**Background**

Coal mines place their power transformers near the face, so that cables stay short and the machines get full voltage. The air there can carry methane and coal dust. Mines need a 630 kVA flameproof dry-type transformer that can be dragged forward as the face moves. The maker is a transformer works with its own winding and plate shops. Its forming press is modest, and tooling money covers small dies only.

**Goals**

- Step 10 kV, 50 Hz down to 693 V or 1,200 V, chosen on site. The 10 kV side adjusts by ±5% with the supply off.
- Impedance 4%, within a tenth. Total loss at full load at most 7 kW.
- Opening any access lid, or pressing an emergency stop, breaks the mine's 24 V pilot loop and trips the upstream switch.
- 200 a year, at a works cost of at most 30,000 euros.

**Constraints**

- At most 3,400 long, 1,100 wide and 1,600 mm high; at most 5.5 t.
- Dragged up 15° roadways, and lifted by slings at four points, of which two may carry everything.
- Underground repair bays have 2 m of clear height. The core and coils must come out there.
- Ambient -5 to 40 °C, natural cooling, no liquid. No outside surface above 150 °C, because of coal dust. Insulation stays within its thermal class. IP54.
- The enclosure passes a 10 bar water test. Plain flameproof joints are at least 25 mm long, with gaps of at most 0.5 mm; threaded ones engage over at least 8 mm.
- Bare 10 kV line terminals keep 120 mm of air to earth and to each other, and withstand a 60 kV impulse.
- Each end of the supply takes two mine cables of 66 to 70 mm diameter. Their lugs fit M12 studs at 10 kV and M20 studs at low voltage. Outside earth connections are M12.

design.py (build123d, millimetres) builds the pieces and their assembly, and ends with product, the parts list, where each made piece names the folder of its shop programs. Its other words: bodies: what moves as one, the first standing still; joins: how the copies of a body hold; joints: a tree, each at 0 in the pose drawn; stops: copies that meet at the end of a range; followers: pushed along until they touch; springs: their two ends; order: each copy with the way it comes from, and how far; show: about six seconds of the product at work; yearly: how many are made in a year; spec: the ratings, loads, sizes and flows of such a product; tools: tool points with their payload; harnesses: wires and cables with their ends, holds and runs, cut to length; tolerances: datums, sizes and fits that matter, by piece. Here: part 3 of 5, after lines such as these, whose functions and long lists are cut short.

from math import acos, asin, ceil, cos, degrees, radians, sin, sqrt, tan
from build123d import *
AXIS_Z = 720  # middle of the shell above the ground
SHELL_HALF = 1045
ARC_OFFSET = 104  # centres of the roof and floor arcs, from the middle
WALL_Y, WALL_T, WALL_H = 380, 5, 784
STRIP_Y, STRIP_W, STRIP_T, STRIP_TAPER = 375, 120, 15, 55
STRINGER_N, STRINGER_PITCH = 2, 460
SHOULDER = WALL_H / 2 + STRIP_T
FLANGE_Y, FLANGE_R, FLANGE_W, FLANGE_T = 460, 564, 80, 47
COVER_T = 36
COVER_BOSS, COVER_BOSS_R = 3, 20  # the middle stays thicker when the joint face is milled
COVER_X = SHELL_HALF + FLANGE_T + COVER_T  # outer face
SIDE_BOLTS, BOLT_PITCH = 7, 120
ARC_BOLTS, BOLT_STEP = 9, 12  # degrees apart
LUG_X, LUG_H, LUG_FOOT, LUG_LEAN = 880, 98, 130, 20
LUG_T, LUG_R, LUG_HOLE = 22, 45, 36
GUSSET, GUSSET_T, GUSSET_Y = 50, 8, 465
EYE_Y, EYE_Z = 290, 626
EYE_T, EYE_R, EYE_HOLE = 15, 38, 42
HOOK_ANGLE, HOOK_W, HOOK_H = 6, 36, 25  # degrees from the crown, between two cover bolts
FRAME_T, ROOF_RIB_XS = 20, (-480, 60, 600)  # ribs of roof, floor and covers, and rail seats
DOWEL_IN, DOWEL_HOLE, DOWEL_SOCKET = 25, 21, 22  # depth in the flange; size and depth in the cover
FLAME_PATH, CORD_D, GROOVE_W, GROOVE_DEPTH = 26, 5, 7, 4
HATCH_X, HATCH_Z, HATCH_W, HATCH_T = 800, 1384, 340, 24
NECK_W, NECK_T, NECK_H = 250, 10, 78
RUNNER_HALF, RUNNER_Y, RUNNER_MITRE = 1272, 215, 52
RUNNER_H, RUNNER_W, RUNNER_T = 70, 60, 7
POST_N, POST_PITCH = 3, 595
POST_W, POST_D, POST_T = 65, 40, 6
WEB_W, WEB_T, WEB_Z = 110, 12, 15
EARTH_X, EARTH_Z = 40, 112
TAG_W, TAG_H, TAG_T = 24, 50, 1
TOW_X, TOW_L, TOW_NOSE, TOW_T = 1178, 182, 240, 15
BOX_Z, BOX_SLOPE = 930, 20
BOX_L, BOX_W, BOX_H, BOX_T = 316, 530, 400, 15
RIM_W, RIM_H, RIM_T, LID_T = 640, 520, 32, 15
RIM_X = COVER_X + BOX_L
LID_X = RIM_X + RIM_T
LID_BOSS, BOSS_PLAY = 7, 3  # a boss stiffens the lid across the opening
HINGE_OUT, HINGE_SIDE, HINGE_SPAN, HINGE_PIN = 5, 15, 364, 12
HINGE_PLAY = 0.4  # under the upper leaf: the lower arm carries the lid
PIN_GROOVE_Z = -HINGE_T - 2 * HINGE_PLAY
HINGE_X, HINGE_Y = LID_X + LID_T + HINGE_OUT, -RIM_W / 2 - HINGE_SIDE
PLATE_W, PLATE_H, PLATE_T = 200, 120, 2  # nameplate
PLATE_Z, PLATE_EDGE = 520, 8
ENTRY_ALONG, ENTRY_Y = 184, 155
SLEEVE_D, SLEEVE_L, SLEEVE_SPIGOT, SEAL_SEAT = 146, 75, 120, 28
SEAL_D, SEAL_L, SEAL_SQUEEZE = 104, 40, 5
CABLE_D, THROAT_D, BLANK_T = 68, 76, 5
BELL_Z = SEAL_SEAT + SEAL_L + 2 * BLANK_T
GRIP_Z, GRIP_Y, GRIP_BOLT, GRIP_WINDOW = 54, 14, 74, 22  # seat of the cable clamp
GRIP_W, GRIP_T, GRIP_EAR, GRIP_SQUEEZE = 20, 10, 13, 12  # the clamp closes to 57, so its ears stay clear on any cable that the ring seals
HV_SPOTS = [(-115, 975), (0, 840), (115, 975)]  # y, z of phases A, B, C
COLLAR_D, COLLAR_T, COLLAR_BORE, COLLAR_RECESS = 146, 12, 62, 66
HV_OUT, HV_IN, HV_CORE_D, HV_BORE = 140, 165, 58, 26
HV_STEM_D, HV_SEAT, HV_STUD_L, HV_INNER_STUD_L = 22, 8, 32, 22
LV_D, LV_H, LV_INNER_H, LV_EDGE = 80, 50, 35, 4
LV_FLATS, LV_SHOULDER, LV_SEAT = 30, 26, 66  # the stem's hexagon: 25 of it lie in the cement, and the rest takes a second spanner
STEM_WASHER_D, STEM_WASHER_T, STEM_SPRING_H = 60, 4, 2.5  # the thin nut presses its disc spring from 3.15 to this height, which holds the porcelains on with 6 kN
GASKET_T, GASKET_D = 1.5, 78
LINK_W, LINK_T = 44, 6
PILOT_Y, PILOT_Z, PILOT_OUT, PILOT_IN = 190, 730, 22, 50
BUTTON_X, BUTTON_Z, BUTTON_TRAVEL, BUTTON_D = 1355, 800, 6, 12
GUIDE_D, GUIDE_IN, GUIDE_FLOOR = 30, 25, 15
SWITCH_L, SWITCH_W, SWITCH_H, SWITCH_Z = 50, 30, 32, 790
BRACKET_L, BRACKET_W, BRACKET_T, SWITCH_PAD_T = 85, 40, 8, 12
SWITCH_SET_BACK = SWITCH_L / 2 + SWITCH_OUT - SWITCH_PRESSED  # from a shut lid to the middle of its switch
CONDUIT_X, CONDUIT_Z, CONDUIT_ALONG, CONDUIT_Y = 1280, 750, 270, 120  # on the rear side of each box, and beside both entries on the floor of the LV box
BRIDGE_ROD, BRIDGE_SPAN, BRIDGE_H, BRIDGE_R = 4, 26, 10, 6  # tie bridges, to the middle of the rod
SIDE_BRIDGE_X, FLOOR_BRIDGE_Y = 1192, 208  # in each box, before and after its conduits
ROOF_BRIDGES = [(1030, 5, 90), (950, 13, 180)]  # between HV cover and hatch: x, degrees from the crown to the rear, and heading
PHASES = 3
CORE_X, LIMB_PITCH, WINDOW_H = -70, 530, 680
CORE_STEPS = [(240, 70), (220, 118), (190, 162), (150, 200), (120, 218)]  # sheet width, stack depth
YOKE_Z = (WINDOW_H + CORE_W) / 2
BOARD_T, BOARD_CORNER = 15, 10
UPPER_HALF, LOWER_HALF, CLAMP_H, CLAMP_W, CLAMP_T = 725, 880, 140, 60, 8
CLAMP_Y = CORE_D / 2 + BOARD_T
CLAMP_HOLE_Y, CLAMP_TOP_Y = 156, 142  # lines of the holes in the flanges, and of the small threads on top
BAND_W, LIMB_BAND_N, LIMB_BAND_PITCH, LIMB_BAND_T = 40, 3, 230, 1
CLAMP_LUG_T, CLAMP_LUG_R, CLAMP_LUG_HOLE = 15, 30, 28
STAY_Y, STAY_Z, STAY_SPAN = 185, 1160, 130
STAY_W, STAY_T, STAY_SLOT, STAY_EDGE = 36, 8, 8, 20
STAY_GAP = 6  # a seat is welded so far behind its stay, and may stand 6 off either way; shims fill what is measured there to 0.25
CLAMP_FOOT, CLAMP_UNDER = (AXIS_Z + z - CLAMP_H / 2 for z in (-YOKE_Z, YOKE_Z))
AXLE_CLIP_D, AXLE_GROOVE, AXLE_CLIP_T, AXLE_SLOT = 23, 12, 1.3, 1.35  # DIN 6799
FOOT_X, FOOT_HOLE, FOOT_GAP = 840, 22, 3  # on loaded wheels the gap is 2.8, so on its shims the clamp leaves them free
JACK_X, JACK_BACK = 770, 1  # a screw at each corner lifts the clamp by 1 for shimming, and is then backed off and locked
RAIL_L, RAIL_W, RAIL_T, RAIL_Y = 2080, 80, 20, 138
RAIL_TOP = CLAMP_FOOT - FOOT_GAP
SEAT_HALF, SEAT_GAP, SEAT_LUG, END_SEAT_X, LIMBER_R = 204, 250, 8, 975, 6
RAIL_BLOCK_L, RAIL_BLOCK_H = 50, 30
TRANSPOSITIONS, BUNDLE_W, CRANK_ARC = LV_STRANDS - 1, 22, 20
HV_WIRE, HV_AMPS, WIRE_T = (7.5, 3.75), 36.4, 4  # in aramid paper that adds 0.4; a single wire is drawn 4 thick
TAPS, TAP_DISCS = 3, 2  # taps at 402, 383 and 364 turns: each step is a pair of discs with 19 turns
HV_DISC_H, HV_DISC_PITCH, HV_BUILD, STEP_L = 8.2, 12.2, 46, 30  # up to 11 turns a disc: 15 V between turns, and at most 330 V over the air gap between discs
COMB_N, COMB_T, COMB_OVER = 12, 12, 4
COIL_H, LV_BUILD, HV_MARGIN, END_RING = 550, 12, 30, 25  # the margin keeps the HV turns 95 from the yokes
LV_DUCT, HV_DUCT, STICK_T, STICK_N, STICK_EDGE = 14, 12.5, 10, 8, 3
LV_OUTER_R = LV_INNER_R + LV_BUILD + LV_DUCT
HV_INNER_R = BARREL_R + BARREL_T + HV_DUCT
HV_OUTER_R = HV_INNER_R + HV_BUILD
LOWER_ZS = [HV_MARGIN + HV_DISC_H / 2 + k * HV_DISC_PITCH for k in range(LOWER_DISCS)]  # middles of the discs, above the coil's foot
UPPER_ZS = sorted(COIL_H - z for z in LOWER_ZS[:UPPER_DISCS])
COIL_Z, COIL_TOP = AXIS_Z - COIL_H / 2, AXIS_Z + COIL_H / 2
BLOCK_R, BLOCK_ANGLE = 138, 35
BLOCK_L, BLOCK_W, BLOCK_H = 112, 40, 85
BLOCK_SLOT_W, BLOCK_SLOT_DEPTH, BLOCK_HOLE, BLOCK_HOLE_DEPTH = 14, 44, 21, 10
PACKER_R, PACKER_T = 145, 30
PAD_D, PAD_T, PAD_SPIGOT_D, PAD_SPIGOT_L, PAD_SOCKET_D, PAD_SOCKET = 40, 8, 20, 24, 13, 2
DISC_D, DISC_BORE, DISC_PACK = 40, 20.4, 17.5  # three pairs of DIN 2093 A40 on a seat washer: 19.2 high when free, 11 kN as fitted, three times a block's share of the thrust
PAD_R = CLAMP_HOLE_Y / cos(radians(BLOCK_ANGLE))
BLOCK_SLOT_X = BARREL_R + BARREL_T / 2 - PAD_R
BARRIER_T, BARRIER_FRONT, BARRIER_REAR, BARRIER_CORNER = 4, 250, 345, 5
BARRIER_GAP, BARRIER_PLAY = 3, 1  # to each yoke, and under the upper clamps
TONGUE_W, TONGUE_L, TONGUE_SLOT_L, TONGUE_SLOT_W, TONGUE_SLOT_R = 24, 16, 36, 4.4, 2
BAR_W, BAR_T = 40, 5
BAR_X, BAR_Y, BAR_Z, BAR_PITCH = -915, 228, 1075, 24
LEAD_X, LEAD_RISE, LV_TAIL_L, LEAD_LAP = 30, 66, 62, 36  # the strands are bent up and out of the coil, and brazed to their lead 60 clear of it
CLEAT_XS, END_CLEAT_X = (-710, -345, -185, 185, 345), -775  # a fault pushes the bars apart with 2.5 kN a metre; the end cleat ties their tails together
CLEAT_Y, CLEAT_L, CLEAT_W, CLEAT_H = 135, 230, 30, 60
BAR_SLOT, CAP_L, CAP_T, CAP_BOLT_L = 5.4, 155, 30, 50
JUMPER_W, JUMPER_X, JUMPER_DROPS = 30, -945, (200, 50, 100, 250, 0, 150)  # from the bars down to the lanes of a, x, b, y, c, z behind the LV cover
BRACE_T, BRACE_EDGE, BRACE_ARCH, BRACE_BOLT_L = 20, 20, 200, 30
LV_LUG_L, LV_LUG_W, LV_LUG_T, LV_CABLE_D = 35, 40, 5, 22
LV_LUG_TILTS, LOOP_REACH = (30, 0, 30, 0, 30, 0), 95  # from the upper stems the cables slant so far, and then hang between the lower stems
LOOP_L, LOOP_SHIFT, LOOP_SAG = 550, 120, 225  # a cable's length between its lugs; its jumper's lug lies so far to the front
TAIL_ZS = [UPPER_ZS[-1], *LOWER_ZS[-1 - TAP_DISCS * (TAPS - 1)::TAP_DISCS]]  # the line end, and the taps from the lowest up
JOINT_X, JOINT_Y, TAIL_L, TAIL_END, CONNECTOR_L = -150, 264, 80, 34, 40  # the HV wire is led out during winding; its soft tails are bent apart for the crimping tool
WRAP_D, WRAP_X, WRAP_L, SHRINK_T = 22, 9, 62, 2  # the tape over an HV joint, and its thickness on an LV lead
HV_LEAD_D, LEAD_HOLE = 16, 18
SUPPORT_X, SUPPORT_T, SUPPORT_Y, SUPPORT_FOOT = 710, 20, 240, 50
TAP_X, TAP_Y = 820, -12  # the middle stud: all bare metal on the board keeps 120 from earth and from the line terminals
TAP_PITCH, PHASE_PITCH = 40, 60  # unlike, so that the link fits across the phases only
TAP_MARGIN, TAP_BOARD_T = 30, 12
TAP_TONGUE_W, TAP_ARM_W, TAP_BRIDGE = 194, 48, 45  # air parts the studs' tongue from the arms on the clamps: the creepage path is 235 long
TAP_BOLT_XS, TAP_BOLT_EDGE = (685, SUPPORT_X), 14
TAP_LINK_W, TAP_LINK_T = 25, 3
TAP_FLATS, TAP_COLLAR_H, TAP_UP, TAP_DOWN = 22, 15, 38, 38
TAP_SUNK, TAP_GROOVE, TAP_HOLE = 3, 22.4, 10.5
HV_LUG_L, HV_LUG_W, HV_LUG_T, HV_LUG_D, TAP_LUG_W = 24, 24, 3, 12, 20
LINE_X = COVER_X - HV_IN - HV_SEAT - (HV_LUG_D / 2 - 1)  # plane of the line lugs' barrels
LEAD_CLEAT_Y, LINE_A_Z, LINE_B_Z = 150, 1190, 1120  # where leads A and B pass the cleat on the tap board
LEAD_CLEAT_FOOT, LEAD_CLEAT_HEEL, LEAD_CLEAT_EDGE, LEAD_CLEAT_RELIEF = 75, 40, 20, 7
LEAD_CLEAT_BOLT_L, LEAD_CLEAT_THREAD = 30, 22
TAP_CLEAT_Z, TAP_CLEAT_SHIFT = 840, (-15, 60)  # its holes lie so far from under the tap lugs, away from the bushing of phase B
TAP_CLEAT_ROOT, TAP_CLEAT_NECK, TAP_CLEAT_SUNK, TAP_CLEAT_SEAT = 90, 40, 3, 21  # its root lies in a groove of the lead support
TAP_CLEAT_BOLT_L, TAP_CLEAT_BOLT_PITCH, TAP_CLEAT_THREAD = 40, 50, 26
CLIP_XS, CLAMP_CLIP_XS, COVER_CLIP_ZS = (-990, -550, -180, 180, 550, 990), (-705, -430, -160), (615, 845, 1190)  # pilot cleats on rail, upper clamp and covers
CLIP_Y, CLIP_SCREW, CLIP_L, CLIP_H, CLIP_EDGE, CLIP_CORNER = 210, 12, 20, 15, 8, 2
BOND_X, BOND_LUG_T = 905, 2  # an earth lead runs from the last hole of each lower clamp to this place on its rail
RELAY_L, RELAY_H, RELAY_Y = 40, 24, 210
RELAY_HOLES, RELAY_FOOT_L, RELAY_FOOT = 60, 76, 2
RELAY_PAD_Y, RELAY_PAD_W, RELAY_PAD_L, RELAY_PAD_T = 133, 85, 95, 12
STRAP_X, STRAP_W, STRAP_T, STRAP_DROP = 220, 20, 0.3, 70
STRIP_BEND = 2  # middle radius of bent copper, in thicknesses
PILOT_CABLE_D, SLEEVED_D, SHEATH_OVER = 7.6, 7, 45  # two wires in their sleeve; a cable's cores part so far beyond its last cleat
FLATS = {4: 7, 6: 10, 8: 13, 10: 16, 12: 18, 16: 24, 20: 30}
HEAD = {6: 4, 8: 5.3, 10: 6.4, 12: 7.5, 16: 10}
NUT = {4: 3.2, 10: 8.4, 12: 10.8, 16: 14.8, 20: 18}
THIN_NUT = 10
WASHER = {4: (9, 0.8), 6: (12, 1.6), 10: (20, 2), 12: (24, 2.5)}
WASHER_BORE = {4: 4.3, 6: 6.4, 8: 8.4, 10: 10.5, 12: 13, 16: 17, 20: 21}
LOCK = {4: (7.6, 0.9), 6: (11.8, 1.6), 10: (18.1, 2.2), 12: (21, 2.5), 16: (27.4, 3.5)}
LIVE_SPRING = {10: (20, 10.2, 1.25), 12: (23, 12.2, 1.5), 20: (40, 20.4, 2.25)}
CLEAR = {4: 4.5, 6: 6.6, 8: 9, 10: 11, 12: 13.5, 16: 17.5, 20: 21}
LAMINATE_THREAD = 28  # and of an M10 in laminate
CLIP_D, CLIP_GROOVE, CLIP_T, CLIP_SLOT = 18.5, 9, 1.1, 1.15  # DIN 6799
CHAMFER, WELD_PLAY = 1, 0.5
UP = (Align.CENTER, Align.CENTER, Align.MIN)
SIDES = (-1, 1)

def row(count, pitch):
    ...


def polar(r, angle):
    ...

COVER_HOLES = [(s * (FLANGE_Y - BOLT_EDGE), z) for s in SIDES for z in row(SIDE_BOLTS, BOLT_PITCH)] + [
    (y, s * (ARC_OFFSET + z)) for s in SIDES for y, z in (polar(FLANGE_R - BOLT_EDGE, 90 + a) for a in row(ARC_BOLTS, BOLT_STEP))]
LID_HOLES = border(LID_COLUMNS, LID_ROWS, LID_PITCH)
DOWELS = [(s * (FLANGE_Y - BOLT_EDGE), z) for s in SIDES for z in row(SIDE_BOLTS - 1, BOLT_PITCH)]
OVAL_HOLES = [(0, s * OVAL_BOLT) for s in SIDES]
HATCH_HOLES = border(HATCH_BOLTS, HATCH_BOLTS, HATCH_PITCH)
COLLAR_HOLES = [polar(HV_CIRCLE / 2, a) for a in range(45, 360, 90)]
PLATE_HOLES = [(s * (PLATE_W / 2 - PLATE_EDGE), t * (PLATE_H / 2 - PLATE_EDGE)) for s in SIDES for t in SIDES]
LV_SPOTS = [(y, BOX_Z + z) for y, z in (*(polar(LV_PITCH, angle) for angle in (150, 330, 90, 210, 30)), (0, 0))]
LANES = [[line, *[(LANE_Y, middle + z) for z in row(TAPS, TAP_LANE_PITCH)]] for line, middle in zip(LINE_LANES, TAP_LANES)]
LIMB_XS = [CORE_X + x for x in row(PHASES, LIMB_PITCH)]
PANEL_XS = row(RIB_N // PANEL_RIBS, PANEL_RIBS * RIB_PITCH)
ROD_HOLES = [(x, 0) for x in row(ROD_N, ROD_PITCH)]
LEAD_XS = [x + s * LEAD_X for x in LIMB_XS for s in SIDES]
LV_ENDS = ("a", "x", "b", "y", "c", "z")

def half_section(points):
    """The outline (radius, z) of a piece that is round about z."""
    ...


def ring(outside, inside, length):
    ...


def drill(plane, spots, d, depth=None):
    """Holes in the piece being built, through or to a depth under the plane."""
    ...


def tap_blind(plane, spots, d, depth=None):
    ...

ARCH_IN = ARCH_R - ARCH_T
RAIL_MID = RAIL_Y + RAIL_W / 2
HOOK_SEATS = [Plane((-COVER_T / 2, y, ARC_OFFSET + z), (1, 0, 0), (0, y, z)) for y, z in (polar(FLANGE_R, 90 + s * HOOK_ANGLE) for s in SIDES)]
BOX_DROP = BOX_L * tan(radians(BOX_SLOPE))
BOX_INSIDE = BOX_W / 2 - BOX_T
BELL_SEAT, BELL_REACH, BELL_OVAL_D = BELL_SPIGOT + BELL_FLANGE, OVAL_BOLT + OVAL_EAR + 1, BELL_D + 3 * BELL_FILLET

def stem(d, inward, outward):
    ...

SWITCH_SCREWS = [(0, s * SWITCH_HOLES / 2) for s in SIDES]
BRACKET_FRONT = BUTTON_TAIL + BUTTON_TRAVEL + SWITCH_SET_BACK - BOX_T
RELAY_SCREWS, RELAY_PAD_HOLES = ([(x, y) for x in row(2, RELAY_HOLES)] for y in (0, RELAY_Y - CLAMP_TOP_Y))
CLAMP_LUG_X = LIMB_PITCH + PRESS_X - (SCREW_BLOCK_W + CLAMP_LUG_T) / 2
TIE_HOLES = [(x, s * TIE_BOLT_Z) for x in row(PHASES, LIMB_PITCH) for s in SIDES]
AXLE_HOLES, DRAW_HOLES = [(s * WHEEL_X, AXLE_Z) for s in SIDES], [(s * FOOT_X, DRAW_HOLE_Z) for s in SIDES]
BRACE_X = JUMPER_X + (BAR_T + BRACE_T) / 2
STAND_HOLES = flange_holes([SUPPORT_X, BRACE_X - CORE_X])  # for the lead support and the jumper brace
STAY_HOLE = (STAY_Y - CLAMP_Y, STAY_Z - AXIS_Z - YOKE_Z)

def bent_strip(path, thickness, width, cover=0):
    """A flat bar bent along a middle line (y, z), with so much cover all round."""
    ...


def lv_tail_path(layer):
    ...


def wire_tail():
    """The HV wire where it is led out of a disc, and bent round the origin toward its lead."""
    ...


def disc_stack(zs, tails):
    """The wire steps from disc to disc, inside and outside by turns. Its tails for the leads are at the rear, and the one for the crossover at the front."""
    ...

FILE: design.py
def make_hv_lower_winding():
    return disc_stack(LOWER_ZS, TAIL_ZS[1:])


COMB_R = HV_OUTER_R + COMB_OVER


def comb_outline():
    """The back lies on the cylinder and keeps the duct open; its ends centre the end rings."""
    with BuildSketch(Plane.XZ) as outline:
        with Locations((HV_INNER_R - HV_DUCT, COIL_H / 2)):
            Rectangle(HV_DUCT - HV_DISC_H / 2, COIL_H - END_RING, align=(Align.MIN, Align.CENTER))
            Rectangle(HV_DUCT + HV_BUILD + COMB_OVER, COIL_H - 2 * END_RING, align=(Align.MIN, Align.CENTER))
        fillet(outline.vertices().group_by(Axis.X)[1].sort_by(Axis.Y)[1:3], HV_DISC_H / 2)
    return outline.sketch


def make_winding_comb():
    # The covered wire is wound into the slots with 0.3 of room; a disc is drawn filling its slot, as it does once impregnated
    with BuildPart() as part:
        extrude(comb_outline(), COMB_T / 2, both=True)
        with BuildSketch(Plane.XZ):
            with Locations(*[(COMB_R, z) for z in LOWER_ZS + UPPER_ZS]):
                SlotCenterToCenter(2 * (COMB_R - HV_INNER_R), HV_DISC_H)
        extrude(amount=COMB_T, both=True, mode=Mode.SUBTRACT)
    return part.part


def make_end_ring():
    # Spreads the coil blocks' pressure over the combs
    return ring(2 * HV_OUTER_R, 2 * HV_INNER_R, END_RING)


def make_coil_block():
    with BuildPart() as part:
        with BuildSketch(Plane.XZ):
            with Locations((BLOCK_R - PAD_R, 0)):
                Rectangle(BLOCK_L, BLOCK_H, align=Align.MIN)
            with Locations((BLOCK_SLOT_X, 0)):
                Rectangle(BLOCK_SLOT_W, BLOCK_SLOT_DEPTH, align=(Align.CENTER, Align.MIN), mode=Mode.SUBTRACT)
        extrude(amount=BLOCK_W / 2, both=True)
        drill(Plane.XY.offset(BLOCK_H), [(0, 0)], BLOCK_HOLE, BLOCK_HOLE_DEPTH)
    return part.part


def make_coil_packer():
    with BuildPart() as part:
        with Locations((PACKER_R - PAD_R, 0, 0)):
            Box(BLOCK_R + BLOCK_L - PACKER_R, BLOCK_W, PACKER_T, align=(Align.MIN, Align.CENTER, Align.MIN))
    return part.part


def make_pressure_pad():
    # The screw's tip stands in the socket; the spigot guides the disc springs and keeps the coil block in its place
    spigot = PAD_SPIGOT_D / 2
    with BuildPart() as part:
        revolve(half_section([(0, -PAD_SPIGOT_L), (spigot - CHAMFER, -PAD_SPIGOT_L), (spigot, CHAMFER - PAD_SPIGOT_L), (spigot, 0), (PAD_D / 2, 0), (PAD_D / 2, PAD_T), (0, PAD_T)]), Axis.Z)
        drill(Plane.XY.offset(PAD_T), [(0, 0)], PAD_SOCKET_D, PAD_SOCKET)
    return part.part


def make_disc_spring_pack():
    # Drawn as the room that the pressed discs take
    return ring(DISC_D, DISC_BORE, DISC_PACK)


BARRIER_HOLES = [(y, z - AXIS_Z) for lanes in LANES[:-1] for y, z in lanes]


def make_phase_barrier():
    # Stands on the lower clamps, with a tongue in a slot of each of the four clamps
    half = CLAMP_UNDER - AXIS_Z
    with BuildPart() as part:
        with BuildSketch(Plane.YZ) as outline:
            with Locations((-BARRIER_FRONT, 0)):
                Rectangle(BARRIER_FRONT + BARRIER_REAR, WINDOW_H - 2 * BARRIER_GAP, align=(Align.MIN, Align.CENTER))
            for start, width in ((-CLAMP_Y - CLAMP_W, CLAMP_W), (CLAMP_Y, BARRIER_REAR - CLAMP_Y)):
                with Locations((start, -half)):
                    Rectangle(width, 2 * half - BARRIER_PLAY, align=Align.MIN)
            with GridLocations(2 * CLAMP_HOLE_Y, 0, 2, 1):
                Rectangle(TONGUE_W, 2 * (half + TONGUE_L))
            fillet(outline.vertices(), BARRIER_CORNER)
        extrude(amount=BARRIER_T / 2, both=True)
        drill(Plane.YZ, BARRIER_HOLES, LEAD_HOLE)
    return part.part


def make_hv_connector():
    # Crimped cold onto a tail, and drawn with the lead's end crimped in
    with BuildPart() as part:
        with BuildSketch(Plane.YZ.offset(TAIL_END)):
            Circle(HV_LUG_D / 2)
        extrude(amount=CONNECTOR_L / 2, both=True)
        add(wire_tail(), mode=Mode.SUBTRACT)
    return part.part


def make_connector_wrap():
    # Tape over a connector and the first length of its lead
    with BuildPart() as part:
        with BuildSketch(Plane.YZ.offset(WRAP_X)):
            Circle(WRAP_D / 2)
        extrude(amount=WRAP_L)
        fillet(part.faces().sort_by(Axis.X)[0].edges(), WIRE_T)
        drill(Plane.YZ.offset(WRAP_X + WRAP_L), [(0, 0)], HV_LEAD_D, WRAP_X + WRAP_L - TAIL_END - CONNECTOR_L / 2)
        add([make_hv_connector(), wire_tail()], mode=Mode.SUBTRACT)
    return part.part


SUPPORT_ZS = (CLAMP_FOOT + CLAMP_H - AXIS_Z, CLAMP_UNDER - AXIS_Z)
SUPPORT_HOLES = [(y, z - AXIS_Z) for lanes in LANES for y, z in lanes]
SUPPORT_ENDS = [Plane((0, CLAMP_HOLE_Y, z), (1, 0, 0), (0, 0, s)) for s, z in zip(SIDES, SUPPORT_ZS)]
SUPPORT_SEAT = (SUPPORT_T / 2 - TAP_CLEAT_SUNK, (SUPPORT_Y + BARRIER_REAR) / 2, TAP_CLEAT_Z - AXIS_Z)  # middle of the groove's floor
SUPPORT_BOLT_HOLES = [(SUPPORT_SEAT[1] + y, SUPPORT_SEAT[2]) for y in row(2, TAP_CLEAT_BOLT_PITCH)]


def make_lead_support():
    # Stands between the rear clamps, clear of the last coil, and braces the twelve HV leads, which are taped fast in its holes
    (low, high), foot = SUPPORT_ZS, SUPPORT_FOOT
    with BuildPart() as part:
        with BuildSketch(Plane.YZ) as outline:
            Polygon((CLEAT_Y, low), (SUPPORT_Y, low), (BARRIER_REAR, low + 2 * foot), (BARRIER_REAR, high), (CLEAT_Y, high), (CLEAT_Y, high - foot),
                    (SUPPORT_Y, high - 2 * foot), (SUPPORT_Y, low + 2 * foot), (CLEAT_Y, low + foot), align=None)
            fillet(outline.vertices(), BOARD_CORNER)
        extrude(amount=SUPPORT_T / 2, both=True)
        drill(Plane.YZ, SUPPORT_HOLES, LEAD_HOLE)
        drill(Plane.YZ, SUPPORT_BOLT_HOLES, CLEAR[8])
        with Locations(SUPPORT_SEAT):
            Box(TAP_CLEAT_SUNK, BARRIER_REAR - SUPPORT_Y, TAP_CLEAT_SEAT, align=(Align.MIN, Align.CENTER, Align.CENTER), mode=Mode.SUBTRACT)
        for end in SUPPORT_ENDS:
            tap_blind(end, [(0, 0)], 10, LAMINATE_THREAD)
    return part.part


BAR_YS = [-BAR_Y - k * BAR_PITCH for k in range(len(LV_ENDS))]


def lv_lead_path(k):
    start, end = lv_tail_path(k % 2)[-1][0] + LEAD_LAP, BAR_YS[k] + BAR_T
    return [(start, LEAD_RISE), (end, LEAD_RISE), (end, BAR_Z + BAR_W - COIL_TOP)]


def make_lv_lead(k):
    return bent_strip(lv_lead_path(k), BAR_T, BAR_W)


def make_lv_wrap(k):
    # Tape on tail and lead, from the winding, past the tie plate and over the HV coil; it is finished when the bar has been brazed on
    (start, z), (end, _), _ = lv_lead_path(k)
    *rise, (tip, top) = lv_tail_path(k % 2)
    with BuildPart() as part:
        add(bent_strip([*rise, (tip - SHRINK_T, top)], LV_BUILD, BUNDLE_W, SHRINK_T))
        add(bent_strip([(start + SHRINK_T, z), (end, z), (end, BAR_Z - COIL_TOP - SHRINK_T)], BAR_T, BAR_W, SHRINK_T))
        add([bent_strip(lv_tail_path(k % 2), LV_BUILD, BUNDLE_W), make_lv_lead(k)], mode=Mode.SUBTRACT)
    return part.part


def make_lv_bar(k):
    with BuildPart() as part:
        Box(LEAD_XS[k] + BAR_W / 2 - BAR_X, BAR_T, BAR_W, align=(Align.MIN, Align.CENTER, Align.MIN))
    return part.part


CLEAT_TIP, CLEAT_SPLIT = CLAMP_HOLE_Y - CLEAT_Y - CLEAT_L, BAR_Z + BAR_W / 2 - CLAMP_UNDER
CLEAT_SLOTS = [CLAMP_HOLE_Y + y for y in BAR_YS]
CAP_HOLES = [(0, CLEAT_SLOTS[0] - BAR_PITCH / 2), (0, CLEAT_SLOTS[-1] + BAR_PITCH / 2)]


def comb(length, bottom, height):
    with BuildPart() as part:
        with BuildSketch(Plane.YZ):
            with Locations((CLEAT_TIP, bottom)):
                Rectangle(length, height, align=Align.MIN)
            with Locations(*[(y, BAR_Z - CLAMP_UNDER) for y in CLEAT_SLOTS]):
                Rectangle(BAR_SLOT, BAR_W, align=(Align.CENTER, Align.MIN), mode=Mode.SUBTRACT)
        extrude(amount=CLEAT_W / 2, both=True)
    return part.part


def make_bar_cleat():
    with BuildPart() as part:
        add(comb(CLEAT_L, -CLEAT_H, CLEAT_H))
        with Locations((0, CLEAT_TIP, CLEAT_SPLIT)):
            Box(CLEAT_W, CAP_L + 1, CAP_T, align=(Align.CENTER, Align.MIN, Align.MIN), mode=Mode.SUBTRACT)
        tap_blind(Plane.XY, [(0, 0)], 10, LAMINATE_THREAD)
        drill(Plane.XY, CAP_HOLES, 8)
    return part.part


def make_cleat_cap():
    with BuildPart() as part:
        add(comb(CAP_L, CLEAT_SPLIT, CAP_T))
        drill(Plane.XY, CAP_HOLES, CLEAR[8])
    return part.part


JUMPER_TOP = BAR_Z + BAR_W / 2
JUMPER_ZS = [JUMPER_TOP - drop for drop in JUMPER_DROPS]
JUMPER_YS = [round(y + LOOP_REACH * sin(radians(tilt)) - LOOP_SHIFT) for (y, _), tilt in zip(LV_SPOTS, LV_LUG_TILTS)]
BRACE_HOLES = list(zip(JUMPER_YS, JUMPER_ZS))
BRACE_FEET = [Plane((0, s * CLAMP_HOLE_Y, CLAMP_FOOT + CLAMP_H), (1, 0, 0), (0, 0, -1)) for s in SIDES]


def jumper_reach(k):
    """From the plane in which a jumper laps its bar: to its bolt in the brace, and to its end."""
    bolt = JUMPER_YS[k] - BAR_YS[k] - BAR_T
    return bolt, bolt + JUMPER_W / 2


def make_lv_jumper(k):
    # Drops from the end of its bar to its lane, and turns in behind the cover
    bolt, end = jumper_reach(k)
    with BuildPart() as part:
        with BuildLine() as line:
            FilletPolyline((BAR_W, 0), (JUMPER_X - BAR_X, 0), (JUMPER_X - BAR_X, end), radius=STRIP_BEND * BAR_T)
        with BuildSketch(Plane.YZ.offset(BAR_W)):
            Rectangle(BAR_T, JUMPER_W)
        sweep(path=line.line)
        Box(BAR_W, BAR_T, BAR_Z + BAR_W - JUMPER_ZS[k], align=(Align.MIN, Align.CENTER, Align.MIN))
        drill(Plane.YZ, [(bolt, 0)], CLEAR[8])
    return part.part


def make_jumper_brace():
    # Stands on both lower clamps, between the LV cables and the first coil. Every jumper's end is bolted to it, so it takes the cables' pull and the forces of a fault
    (front, low), *_, (rear, high) = sorted(BRACE_HOLES)
    foot, side, edge = CLAMP_FOOT + CLAMP_H, CLAMP_Y + CLAMP_W, BRACE_EDGE
    with BuildPart() as part:
        with BuildSketch(Plane.YZ) as outline:
            Polygon((-side, foot), (side, foot), (side, foot + BRACE_ARCH), (rear + edge, high + edge), (-side - edge, high + edge), (-side - edge, low + edge),
                    (front - edge, low + edge), (front - edge, low - 2 * edge), (-side, low - 5 * edge), align=None)
            with Locations((0, foot)):
                Rectangle(2 * CLAMP_Y, 2 * BRACE_ARCH, mode=Mode.SUBTRACT)
            fillet(outline.vertices(), BOARD_CORNER)
        extrude(amount=BRACE_T / 2, both=True)
        drill(Plane.YZ, BRACE_HOLES, 8)
        for end in BRACE_FEET:
            tap_blind(end, [(0, 0)], 10, LAMINATE_THREAD)
    return part.part


TAP_ROWS = [TAP_Y + y for y in row(PHASES, PHASE_PITCH)]
TAP_SPOTS = [(x, y) for y in TAP_ROWS for x in row(TAPS, TAP_PITCH)]  # X1 to X3, Y1 to Y3, Z1 to Z3
TAP_BOLTS = [(CORE_X + x - TAP_X, s * CLAMP_HOLE_Y) for x in TAP_BOLT_XS for s in SIDES]
TAP_HALF = TAP_PITCH + TAP_MARGIN

LEAD_CLEAT_HOLES = [(LINE_X - TAP_X - TAP_HALF, z - CLAMP_UNDER - CLAMP_T - TAP_BOARD_T) for z in (LINE_A_Z, LINE_B_Z)]
LEAD_CLEAT_SOLE, LEAD_CLEAT_SCREWS = Plane((0, 0, 0), (1, 0, 0), (0, 0, -1)), [(LEAD_CLEAT_EDGE - LEAD_CLEAT_FOOT, 0), (-LEAD_CLEAT_EDGE, 0)]
TAP_CLEAT_HOLES = [(TAP_HALF + x, LEAD_CLEAT_Y) for x, _ in LEAD_CLEAT_SCREWS]


def make_tap_board():
    # Its two arms lie in the upper clamps
    root, side = TAP_BOLTS[0][0] - TAP_BOLT_EDGE, CLAMP_Y + CLAMP_W
    with BuildPart() as part:
        with BuildSketch() as outline:
            Rectangle(2 * TAP_HALF, TAP_TONGUE_W)
            with Locations((TAP_HALF, 0)):
                Rectangle(TAP_BRIDGE, 2 * side, align=(Align.MAX, Align.CENTER))
                with GridLocations(0, 2 * side - TAP_ARM_W, 1, 2):
                    Rectangle(TAP_HALF - root, TAP_ARM_W, align=(Align.MAX, Align.CENTER))
            fillet(outline.vertices(), BOARD_CORNER)
        extrude(amount=-TAP_BOARD_T)
        with Locations(*[(0, y, 0) for y in TAP_ROWS]):  # grooves that keep the studs' hexagons from turning
            Box(2 * TAP_HALF, TAP_GROOVE, 2 * TAP_SUNK, mode=Mode.SUBTRACT)
        drill(Plane.XY, TAP_SPOTS + TAP_BOLTS, TAP_HOLE)
        drill(Plane.XY, TAP_CLEAT_HOLES, CLEAR[8])
    return part.part


def make_lead_cleat():
    # Sits against the end of the tap board and keeps line leads A and B, which are taped fast in its holes, off the cover's ribs and the tap leads
    (reach, high), (_, low) = LEAD_CLEAT_HOLES
    edge = LEAD_CLEAT_EDGE
    with BuildPart() as part:
        with BuildSketch(Plane.XZ) as outline:
            Polygon((-LEAD_CLEAT_FOOT, 0), (0, 0), (0, low - edge), (reach + edge, low - edge), (reach + edge, high + edge), (reach - edge, high + edge),
                    (-LEAD_CLEAT_FOOT, LEAD_CLEAT_HEEL), align=None)
            fillet(outline.vertices().sort_by_distance((0, 0, 0))[1:], BOARD_CORNER)
            Circle(LEAD_CLEAT_RELIEF, mode=Mode.SUBTRACT)
        extrude(amount=SUPPORT_T / 2, both=True)
        drill(Plane.XZ, LEAD_CLEAT_HOLES, LEAD_HOLE)
        tap_blind(LEAD_CLEAT_SOLE, LEAD_CLEAT_SCREWS, 8, LEAD_CLEAT_THREAD)
    return part.part


TAP_LEAD_HOLES = [(TAP_X + x + TAP_CLEAT_SHIFT[0] - CORE_X - SUPPORT_X - SUPPORT_SEAT[0], y + HV_LUG_L + TAP_CLEAT_SHIFT[1] - SUPPORT_SEAT[1]) for x, y in TAP_SPOTS]
TAP_CLEAT_SOLE, TAP_CLEAT_SCREWS = Plane((0, 0, 0), (0, 1, 0), (-1, 0, 0)), [(y, 0) for y in row(2, TAP_CLEAT_BOLT_PITCH)]


def make_tap_cleat():
    # A shelf on the lead support. The nine tap leads are taped fast in its holes, so that their weight doesn't hang on the lugs
    (near, front), *_, (far, rear) = TAP_LEAD_HOLES
    edge, half = LEAD_CLEAT_EDGE, TAP_CLEAT_ROOT / 2
    with BuildPart() as part:
        with BuildSketch() as outline:
            Polygon((0, half), (0, -half), (TAP_CLEAT_NECK, -half), (near - edge, rear + edge), (near - edge, front - edge), (far + edge, front - edge),
                    (far + edge, rear + edge), (TAP_CLEAT_NECK, half), align=None)
            fillet(outline.vertices().sort_by(Axis.X)[2:], BOARD_CORNER)
        extrude(amount=SUPPORT_T / 2, both=True)
        drill(Plane.XY, TAP_LEAD_HOLES, LEAD_HOLE)
        tap_blind(TAP_CLEAT_SOLE, TAP_CLEAT_SCREWS, 8, TAP_CLEAT_THREAD)
    return part.part


def make_tap_stud():
    with BuildPart() as part:
        add(stem(10, TAP_DOWN, TAP_UP))
        extrude(Pos(0, 0, -TAP_SUNK) * hexagon(TAP_FLATS), TAP_SUNK + TAP_COLLAR_H)
    return part.part


def make_tap_link():
    with BuildPart() as part:
        with BuildSketch():
            SlotCenterToCenter(2 * PHASE_PITCH, TAP_LINK_W, rotation=90)
        extrude(amount=TAP_LINK_T)
        drill(Plane.XY, [(0, y) for y in row(PHASES, PHASE_PITCH)], CLEAR[10])
    return part.part


# ---------------------------------------------------------------- standard parts

def hexagon(flats):
    with BuildSketch() as outline:
        RegularPolygon(flats / 2, 6, major_radius=False)
    return outline.sketch


def make_bolt(d, length):
    with BuildPart() as part:
        extrude(hexagon(FLATS[d]), HEAD[d])
        with Locations((0, 0, -length)):
            Cylinder(d / 2, length, align=UP)
    return part.part


def make_washer_bolt(d, length):
    """Its origin lies under the captive washers, which are drawn in one with it"""
    (plain_d, plain_t), (lock_d, lock_t) = WASHER[d], LOCK[d]
    with BuildPart() as part:
        Cylinder(plain_d / 2, plain_t, align=UP)
        Cylinder(lock_d / 2, plain_t + lock_t, align=UP)
        add(Pos(0, 0, plain_t + lock_t) * make_bolt(d, length))
    return part.part


def make_screw(d, length, head_d, head_h):
    with BuildPart() as part:
        revolve(half_section([(0, -length), (d / 2, -length), (d / 2, 0), (head_d / 2, 0), (head_d / 2, head_h), (0, head_h)]), Axis.Z)
    return part.part


def make_pin(d, length):
    with BuildPart() as part:
        Cylinder(d / 2, length, align=UP)
        chamfer(part.edges().filter_by(GeomType.CIRCLE), d / 10)
    return part.part


def make_nut(d, height=None):
    with BuildPart() as part:
        extrude(hexagon(FLATS[d]), height or NUT[d])
        Hole(d / 2)
    return part.part


def make_weld_nut(d, flats, height):
    # No spanner reaches into a lower clamp once it stands in the shell
    with BuildPart() as part:
        Box(flats, flats, height, align=UP)
        Hole(d / 2)
    return part.part


def make_washer(d, series=WASHER):
    return ring(series[d][0], WASHER_BORE[d], series[d][1])


def make_live_spring(d, height=None):
    # Drawn as the room that the pressed disc takes
    outside, bore, thickness = LIVE_SPRING[d]
    return ring(outside, bore, height or thickness)


def make_lv_stem_washer():
    return ring(STEM_WASHER_D, WASHER_BORE[20], STEM_WASHER_T)


def make_lock_washer(d):
    return ring(LOCK[d][0], d + 0.2, LOCK[d][1])


def make_e_clip():
    return ring(CLIP_D, CLIP_GROOVE, CLIP_T)


def make_axle_clip():
    return ring(AXLE_CLIP_D, AXLE_GROOVE, AXLE_CLIP_T)


def make_straight_lug(d, width, thickness, barrel_d, barrel_l):
    """A cable lug, drawn with the cable's end crimped in."""
    with BuildPart() as part:
        with BuildSketch():
            SlotCenterPoint((0, width / 2), (0, width), width)
        extrude(amount=thickness)
        with BuildSketch(Plane.XZ.offset(-barrel_l)):
            with Locations((0, barrel_d / 2 - 1)):
                Circle(barrel_d / 2)
        extrude(amount=-barrel_l)
        Hole(WASHER_BORE[d] / 2)
    return part.part


def make_angle_lug(d, width, thickness, rise, barrel_d, barrel_l):
    """A right-angle cable lug, drawn with the cable's end crimped in."""
    with BuildPart() as part:
        with BuildSketch():
            SlotCenterPoint((0, rise / 2), (0, rise), width)
        extrude(amount=thickness)
        with Locations((0, rise, 0)):
            Cylinder(barrel_d / 2, barrel_l, align=UP)
        Hole(WASHER_BORE[d] / 2)
    return part.part


# ---------------------------------------------------------------- places

HALF_TURN, FLIP = Rot(0, 0, 180), Rot(180, 0, 0)
BOTH = [Rot(0, 0, 0), HALF_TURN]  # HV end and LV end, or rear and front
TO_X, TO_Y = Plane.YZ.location, Rot(-90, 0, 0)


def lift(z):
    return Pos(0, 0, z)


def each(places, *then):
    return [p * q for p in places for q in then]


COVERS = each(BOTH, Pos(COVER_X, 0, AXIS_Z))
COVER_HOOKS = each(COVERS, *[seat.location for seat in HOOK_SEATS])
BOX_FLOORS = each(BOTH, Pos(COVER_X, 0, BOX_Z - BOX_H / 2 - BOX_DROP) * Rot(0, -BOX_SLOPE, 0))
BOX_SIDES = each(BOTH, *[Pos(COVER_X, s * (BOX_W - BOX_T) / 2, BOX_Z) for s in (1, -1)])
ENTRIES = each(BOX_FLOORS, *[Pos(ENTRY_ALONG, 0, 0) * turn * Pos(0, ENTRY_Y, 0) * FLIP for turn in BOTH])
BELLS = each(ENTRIES, lift(BELL_Z))
ENTRY_SEATS = each(BELLS, *[Pos(*p, BELL_SEAT) for p in OVAL_HOLES])
GRIP_SEATS = each(BELLS, *[Pos(s * GRIP_BOLT, GRIP_Y + GRIP_T, GRIP_Z) * TO_Y for s in SIDES])
CORD_SUNK = GROOVE_DEPTH - CORD_D / 2
KEEL_BOLT = 2 * SIDE_BOLTS + ARC_BOLTS // 2  # the lowest bolt stands behind the tow plate and goes in from the flange side
COVER_BOLTS = each(COVERS, *[TO_X * Pos(*p) * (FLIP * lift(COVER_T + FLANGE_T) if k == KEEL_BOLT else lift(0)) for k, p in enumerate(COVER_HOLES)])
COVER_WASHERS = each(COVER_BOLTS, FLIP * lift(COVER_T + FLANGE_T))
LID_BOLTS = each(BOTH, *[Pos(LID_X + LID_T, y, BOX_Z + z) * TO_X for y, z in LID_HOLES])
LID_WASHERS = each(LID_BOLTS, FLIP * lift(LID_T + RIM_T))
HATCH_SEATS = [Pos(HATCH_X + x, y, HATCH_Z + HATCH_T + LID_T) for x, y in HATCH_HOLES]
HINGES = each(BOTH, *[Pos(HINGE_X, HINGE_Y, BOX_Z + z) for z in row(2, HINGE_SPAN)])  # the boxes are alike, so the LV hinges are at the rear
LEAVES = [hinge * lift(k % 2 * HINGE_PLAY) for k, hinge in enumerate(HINGES)]
PINS = each(LEAVES, lift(HINGE_PLAY / 2))
HV_BUSHINGS = [Pos(COVER_X, y, z) * TO_X for y, z in HV_SPOTS]
COLLAR_SEATS = each(HV_BUSHINGS, *[Pos(*p, COLLAR_T) for p in COLLAR_HOLES])
HV_SEATS = each(HV_BUSHINGS, lift(HV_OUT + HV_SEAT), FLIP * lift(HV_IN + HV_SEAT))
HV_JOINTS = [seat * lift(HV_LUG_T if k % 2 else WASHER[12][1]) for k, seat in enumerate(HV_SEATS)]
LV_BUSHINGS = [Pos(-COVER_X, y, z) * HALF_TURN * TO_X for y, z in LV_SPOTS]
LV_FEET = each(LV_BUSHINGS, lift(0), HALF_TURN * FLIP * lift(COVER_T))
LV_TIPS = each(LV_FEET[1::2], lift(LV_INNER_H + 2 * GASKET_T))
LV_LUGS = [tip * lift(STEM_WASHER_T + STEM_SPRING_H + THIN_NUT) * Rot(0, 0, 180 + tilt) for tip, tilt in zip(LV_TIPS, LV_LUG_TILTS)]
LV_JOINTS = [seat for bushing, lug in zip(LV_BUSHINGS, LV_LUGS) for seat in (bushing * lift(LV_SEAT + LINK_T), lug * lift(LV_LUG_T))]
JUMPER_LUGS = [Pos(JUMPER_X - BAR_T / 2, y, z) * HALF_TURN * TO_X * HALF_TURN for y, z in BRACE_HOLES]
EARTHS = each(BOTH, Pos(EARTH_X, -RUNNER_Y, EARTH_Z) * Plane.XZ.location) + [Pos(s * COVER_X, -PILOT_Y, PILOT_Z) * turn * TO_X for s, turn in zip((1, -1), BOTH)]
BUTTON = Pos(BUTTON_X, BOX_W / 2, BUTTON_Z) * TO_Y
LID_SWITCHES = each(BOTH, Pos(LID_X - LID_BOSS - SWITCH_SET_BACK, BOX_INSIDE - BRACKET_W / 2, SWITCH_Z))  # each at the edge of its lid that is far from the hinges
STOP_SWITCH = Pos(BUTTON_X, BOX_INSIDE - BRACKET_FRONT, BUTTON_Z) * Rot(0, 0, 90)
HATCH_SWITCH = Pos(HATCH_X + PHASE_PITCH / 2, NECK_W / 2 - NECK_T - SWITCH_PAD_T - SWITCH_H / 2, HATCH_Z + HATCH_T - SWITCH_SET_BACK) * Rot(90, 0, 90)
SWITCHES = [*LID_SWITCHES, STOP_SWITCH, HATCH_SWITCH]
SWITCH_SEATS = each(SWITCHES, *[Pos(*p, SWITCH_H / 2) for p in SWITCH_SCREWS])
PILOT_BUSHINGS = [Pos(s * COVER_X, PILOT_Y, PILOT_Z) * turn * TO_X for s, turn in zip((1, -1), BOTH)]
NAMEPLATE = COVERS[1] * lift(PLATE_Z) * TO_X
CORE = Pos(CORE_X, 0, AXIS_Z)
CLAMPS = [CORE * lift(s * YOKE_Z) * turn * Pos(0, CLAMP_Y, 0) for s in SIDES for turn in BOTH]
STAY_ROOTS = [(clamp * Pos(s * CLAMP_LUG_X, *STAY_HOLE), s) for clamp in CLAMPS[2:] for s in SIDES]
STAY_BOLTS = [root * Pos(0, y, 0) * Rot(0, 90 * s, 0) * lift(CLAMP_LUG_T / 2 + STAY_T) for root, s in STAY_ROOTS for y in (0, STAY_SPAN)]
TIES = [CORE * turn * Pos(x, CLAMP_Y, 0) for turn in BOTH for x in row(PHASES, LIMB_PITCH)]
TIE_SEATS = each(CLAMPS, *[Pos(x, CLAMP_T, z) * TO_Y for x, z in TIE_HOLES])
RODS = [CORE * Pos(x, 0, s * YOKE_Z + z) * TO_Y for s in SIDES for x, z in ROD_HOLES]
ROD_REAR, ROD_FRONT = lift(CLAMP_Y + CLAMP_T), FLIP * lift(CLAMP_Y + CLAMP_T)
AXLES = each(CLAMPS[:2], *[Pos(x, 0, z) * TO_Y for x, z in AXLE_HOLES])
FEET = [Pos(CORE_X, t * CLAMP_HOLE_Y, CLAMP_FOOT + CLAMP_T) * turn * Pos(FOOT_X, 0, 0) for turn in BOTH[::-1] for t in SIDES]
JACKS = each(FEET, Pos(JACK_X - FOOT_X, 0, 0))
COILS = [Pos(x, 0, COIL_Z) for x in LIMB_XS]
SPOKES = each(COILS, *[Rot(0, 0, 90 * s + BLOCK_ANGLE * t) * Pos(PAD_R, 0, 0) for s in (1, -1) for t in SIDES])
PADS = each(SPOKES, lift(COIL_H + BLOCK_H + DISC_PACK))
CONNECTORS = each(COILS, *[Pos(JOINT_X, JOINT_Y, z) for z in TAIL_ZS], *[HALF_TURN * Pos(JOINT_X, JOINT_Y, zs[0]) for zs in (UPPER_ZS, LOWER_ZS)])
STICKS = [Pos(LV_OUTER_R - LV_DUCT / 2, 0, 0) * Rot(0, 0, 90), Pos(LV_OUTER_R + LV_BUILD + STICK_T / 2, 0, 0)]
WEDGE_CORNERS = [Vector(width / 2, depth / 2) for width, depth in CORE_STEPS[2:4]]  # a wedge lies across the corners of these two steps
WEDGE_ANGLE = (WEDGE_CORNERS[1] - WEDGE_CORNERS[0]).get_angle(Vector(0, 1))
WEDGE_R = WEDGE_CORNERS[0].dot(Vector(polar(1, WEDGE_ANGLE))) + LIMB_BAND_T
CLEATS = [Pos(CORE_X + x, -CLAMP_HOLE_Y, CLAMP_UNDER) for x in (*CLEAT_XS, END_CLEAT_X)]
TAP_BOARD = Pos(TAP_X, 0, CLAMP_UNDER + CLAMP_T + TAP_BOARD_T)
TAP_STUDS = [TAP_BOARD * Pos(*p) for p in TAP_SPOTS]
TAP_BACKS = each(TAP_STUDS, HALF_TURN * FLIP * lift(TAP_BOARD_T))
TAP_LUGS = each(TAP_BACKS, lift(NUT[10]))  # between two brass nuts, so that no contact force passes through the board
TAP_JOINTS = each(TAP_LUGS, lift(HV_LUG_T)) + each(TAP_STUDS[1::3], lift(TAP_COLLAR_H + TAP_LINK_T))
SUPPORT = CORE * Pos(SUPPORT_X, 0, 0)
TAP_CLEAT = SUPPORT * Pos(SUPPORT_SEAT)
CLEAT_SEATS = each(CLEATS[:-1], lift(CLAMP_T))
BOARD_SEATS = [TAP_BOARD * Pos(*p, WASHER[10][1]) for p in TAP_BOLTS]  # the last bolt goes into the lead support
BOARD_BACKS = each(BOARD_SEATS[:-1], FLIP * lift(WASHER[10][1] + TAP_BOARD_T + CLAMP_T))
BRACE = Pos(BRACE_X, 0, 0)
STAND_SEATS = each([SUPPORT * SUPPORT_ENDS[0].location, *[BRACE * end.location for end in BRACE_FEET]], lift(CLAMP_T))
RELAY = Pos(CORE_X, RELAY_Y, CLAMP_UNDER + CLAMP_H - CLAMP_T - RELAY_PAD_T) * FLIP
RELAY_SEATS = [RELAY * Pos(*p, RELAY_FOOT) for p in RELAY_SCREWS]
STRAP = Pos(CORE_X + STRAP_X, -CLAMP_TOP_Y, CLAMP_UNDER + CLAMP_H) * HALF_TURN
CLAMP_TOP_SEATS = [STRAP * lift(STRAP_T), *[RELAY * Pos(*p) for p in RELAY_PAD_HOLES]]
RAIL_CLIPS = [Pos(x, CLIP_Y, RAIL_TOP) for x in CLIP_XS]
CLAMP_CLIPS = [Pos(CORE_X + x, CLAMP_TOP_Y + CLIP_SCREW, CLAMP_UNDER + CLAMP_H) for x in CLAMP_CLIP_XS]
COVER_CLIPS = [[Pos(s * (COVER_X - COVER_T - COVER_BOSS), CLIP_Y, z) * Rot(0, -90 * s, 0) for z in COVER_CLIP_ZS] for s in (1, -1)]
CLIPS = [*RAIL_CLIPS, *CLAMP_CLIPS, *COVER_CLIPS[0], *COVER_CLIPS[1]]
BRIDGE_ASIDE = (BRIDGE_ROD + SLEEVED_D) / 2  # in the boxes the wires lie beside a bridge, in line with their conduit
SIDE_BRIDGES = [Pos(s * SIDE_BRIDGE_X, BOX_INSIDE, CONDUIT_Z - BRIDGE_ASIDE) * Rot(90, 0, 0) for s in (1, -1)]
FLOOR_BRIDGES = each(BOX_FLOORS, Pos(CONDUIT_ALONG + BRIDGE_ASIDE, FLOOR_BRIDGE_Y, BOX_T) * Rot(0, 0, 90))
HATCH_BRIDGES = [Pos(x, 0, AXIS_Z + ARC_OFFSET) * Rot(-angle, 0, 0) * lift(sqrt(ARCH_IN ** 2 - (BRIDGE_SPAN * sin(radians(turn)) + BRIDGE_ROD) ** 2 / 4)) * Rot(0, 0, turn) * FLIP
                 for x, angle, turn in ROOF_BRIDGES]  # their feet stand on a chord of the roof
BRIDGES = [*SIDE_BRIDGES, *FLOOR_BRIDGES, *HATCH_BRIDGES]
BONDS = [seat for s in (1, -1) for seat in (Pos(CORE_X + STAND_HOLES[-1][0], s * CLAMP_HOLE_Y, CLAMP_FOOT + CLAMP_H), Pos(BOND_X, s * RAIL_MID, RAIL_TOP) * HALF_TURN)]

AT = {
    "Runner": each(BOTH, Pos(0, RUNNER_Y, RUNNER_H / 2) * TO_Y),
    "Runner nose": [Pos(0, s * (RUNNER_Y + RUNNER_W / 2), RUNNER_H) * turn * Pos(RUNNER_HALF, 0, 0) * Rot(0, RUNNER_MITRE - 90, 0) for s in (1, -1) for turn in BOTH],
    "Tow plate": each(BOTH, Pos(TOW_X, 0, RUNNER_H - TOW_T)),
    "Post": each(BOTH[::-1], *[Pos(x - (WEB_W - POST_W) / 2, -RUNNER_Y - POST_D, RUNNER_H) for x in row(POST_N, POST_PITCH)]),
    "Post plate": each(BOTH[::-1], *[Pos(s * POST_PITCH, -RUNNER_Y, WEB_Z) for s in SIDES]),
    "Earth plate": each(BOTH[::-1], Pos(0, -RUNNER_Y, WEB_Z)),
    "Floor": [lift(AXIS_Z - ARC_OFFSET) * FLIP],
    "Floor rib": each(BOTH, *[Pos(x, 0, AXIS_Z - ARC_OFFSET) * HALF_TURN * FLIP for x in row(POST_N, POST_PITCH)]),
    "Roof": [lift(AXIS_Z + ARC_OFFSET)],
    "Roof rib": [Pos(x, 0, AXIS_Z + ARC_OFFSET) for x in ROOF_RIB_XS],
    "Stay seat": [root * Pos(-s * STAY_GAP, STAY_SPAN, 0) for root, s in STAY_ROOTS],
    "Corrugated wall": each(BOTH, *[Pos(x, WALL_Y, AXIS_Z) for x in PANEL_XS[1:-1]]),
    "Corrugated wall end": each(BOTH, *[Pos(0, WALL_Y, AXIS_Z) * Rot(0, angle, 0) * Pos(PANEL_XS[-1], 0, 0) for angle in (180, 0)]),
    "Stringer": each(BOTH, *[Pos(0, WALL_Y, AXIS_Z + z) for z in row(STRINGER_N, STRINGER_PITCH)]),
    "Closing strip": [turn * Pos(0, STRIP_Y, AXIS_Z + s * (WALL_H + STRIP_T) / 2) for s in SIDES for turn in BOTH],
    "End flange": each(BOTH, Pos(SHELL_HALF, 0, AXIS_Z)),
    "Cover dowel": each(BOTH, *[Pos(SHELL_HALF + FLANGE_T - DOWEL_IN, y, AXIS_Z + z) * TO_X for y, z in DOWELS]),
    "Cover O-ring": each(BOTH, Pos(SHELL_HALF + FLANGE_T - CORD_SUNK, 0, AXIS_Z)),
    "Lifting lug": each(BOTH, *[Pos(s * LUG_X, STRIP_Y + STRIP_W - LUG_R, AXIS_Z + SHOULDER + LUG_H) for s in SIDES]),
    "Lug gusset": each(BOTH, *[Pos(s * LUG_X, GUSSET_Y, AXIS_Z + SHOULDER) * turn * Pos(LUG_T / 2, 0, 0) for s in SIDES for turn in BOTH]),
    "Neck plate": [Pos(HATCH_X, 0, HATCH_Z - NECK_H) * Rot(0, 0, a) * Pos(-NECK_W / 2, -NECK_W / 2, 0) for a in range(0, 360, 90)],
    "Hatch flange": [Pos(HATCH_X, 0, HATCH_Z)],
    "Hatch O-ring": [Pos(HATCH_X, 0, HATCH_Z + HATCH_T - CORD_SUNK)],
    "Hatch lid": [Pos(HATCH_X, 0, HATCH_Z + HATCH_T)],
    "Hatch lock washer": HATCH_SEATS,
    "Hatch bolt": each(HATCH_SEATS, lift(LOCK[12][1])),
    "Rail seat": [Pos(x, 0, RAIL_TOP - RAIL_T) for x in (-END_SEAT_X, *row(POST_N, POST_PITCH), END_SEAT_X)],
    "Rail": [lift(RAIL_TOP - RAIL_T / 2) * turn * Pos(0, RAIL_MID, 0) for turn in (BOTH[0], FLIP)],
    "Rail block": [Pos(CORE_X - LOWER_HALF - (RAIL_BLOCK_L + WELD_PLAY) / 2, s * (RAIL_Y - RAIL_T / 2), RAIL_TOP - RAIL_T + SEAT_LUG) for s in (1, -1)],
    "Earth tag": EARTHS,
    "Earth washer": each(EARTHS, lift(TAG_T)) + each(EARTHS, lift(TAG_T + WASHER[12][1])),
    "Earth lock washer": each(EARTHS, lift(TAG_T + 2 * WASHER[12][1])),
    "Earth bolt": each(EARTHS, lift(TAG_T + 2 * WASHER[12][1] + LOCK[12][1])),
    "HV cover": COVERS[:1],
    "LV cover": COVERS[1:],
    "Cover rib": each(COVERS, *[Pos(-COVER_T - COVER_BOSS, y, 0) * HALF_TURN for y in row(2, BOX_W - BOX_T)]),
    "Bushing plate": [COVERS[1] * lift(BOX_Z - AXIS_Z)],
    "Cover eye": each(COVERS, *[Pos(-EYE_T / 2, 0, EYE_Z) * turn * Pos(0, EYE_Y, 0) for turn in BOTH]),
    "Cover hook": COVER_HOOKS,
    "Hook lock washer": each(COVER_HOOKS, lift(HOOK_H)),
    "Hook bolt": each(COVER_HOOKS, lift(HOOK_H + LOCK[16][1])),
    "Cover bolt": COVER_BOLTS,
    "Cover lock washer": COVER_WASHERS,
    "Cover nut": each(COVER_WASHERS, lift(LOCK[16][1])),
    "Button side": BOX_SIDES[:1],
    "Box side": BOX_SIDES[1:3],
    "Gland side": BOX_SIDES[3:],
    "Box top": each(BOTH, Pos(COVER_X, 0, BOX_Z + BOX_H / 2)),
    "Box floor": BOX_FLOORS,
    "Box flange": each(BOTH, Pos(RIM_X, 0, BOX_Z)),
    "Lid O-ring": each(BOTH, Pos(LID_X - CORD_SUNK, 0, BOX_Z)),
    "Box lid": each(BOTH, Pos(LID_X, 0, BOX_Z)),
    "Lid bolt": LID_BOLTS,
    "Lid lock washer": LID_WASHERS,
    "Lid nut": each(LID_WASHERS, lift(LOCK[12][1])),
    "Hinge arm": HINGES,
    "Lid lug": each(BOTH, Pos(RIM_X + RIM_T / 2, -RIM_W / 2, BOX_Z)),
    "Hinge leaf": LEAVES,
    "Hinge pin": PINS,
    "E-clip": each(PINS, lift(PIN_GROOVE_Z - CLIP_T)) + [BUTTON * lift(-GUIDE_IN - CLIP_T)],
    "Nameplate": [NAMEPLATE],
    "Nameplate screw": [NAMEPLATE * Pos(*p, PLATE_T) for p in PLATE_HOLES],
    "Entry sleeve": ENTRIES,
    "Entry flange": each(ENTRIES, lift(SLEEVE_L)),
    "Entry seal": each(ENTRIES, lift(SEAL_SEAT - SEAL_SQUEEZE / 2)),
    "Entry blank": each(ENTRIES, lift(SEAL_SEAT + SEAL_L)),

    "Entry washer": each(ENTRIES, lift(BELL_Z - BLANK_T)),
    "Bell mouth": BELLS,
    "Entry lock washer": ENTRY_SEATS,
    "Entry bolt": each(ENTRY_SEATS, lift(LOCK[12][1])),
    "Cable clamp": each(BELLS, Pos(0, GRIP_Y, GRIP_Z)),
    "Cable clamp lock washer": GRIP_SEATS,
    "Cable clamp bolt": each(GRIP_SEATS, lift(LOCK[10][1])),
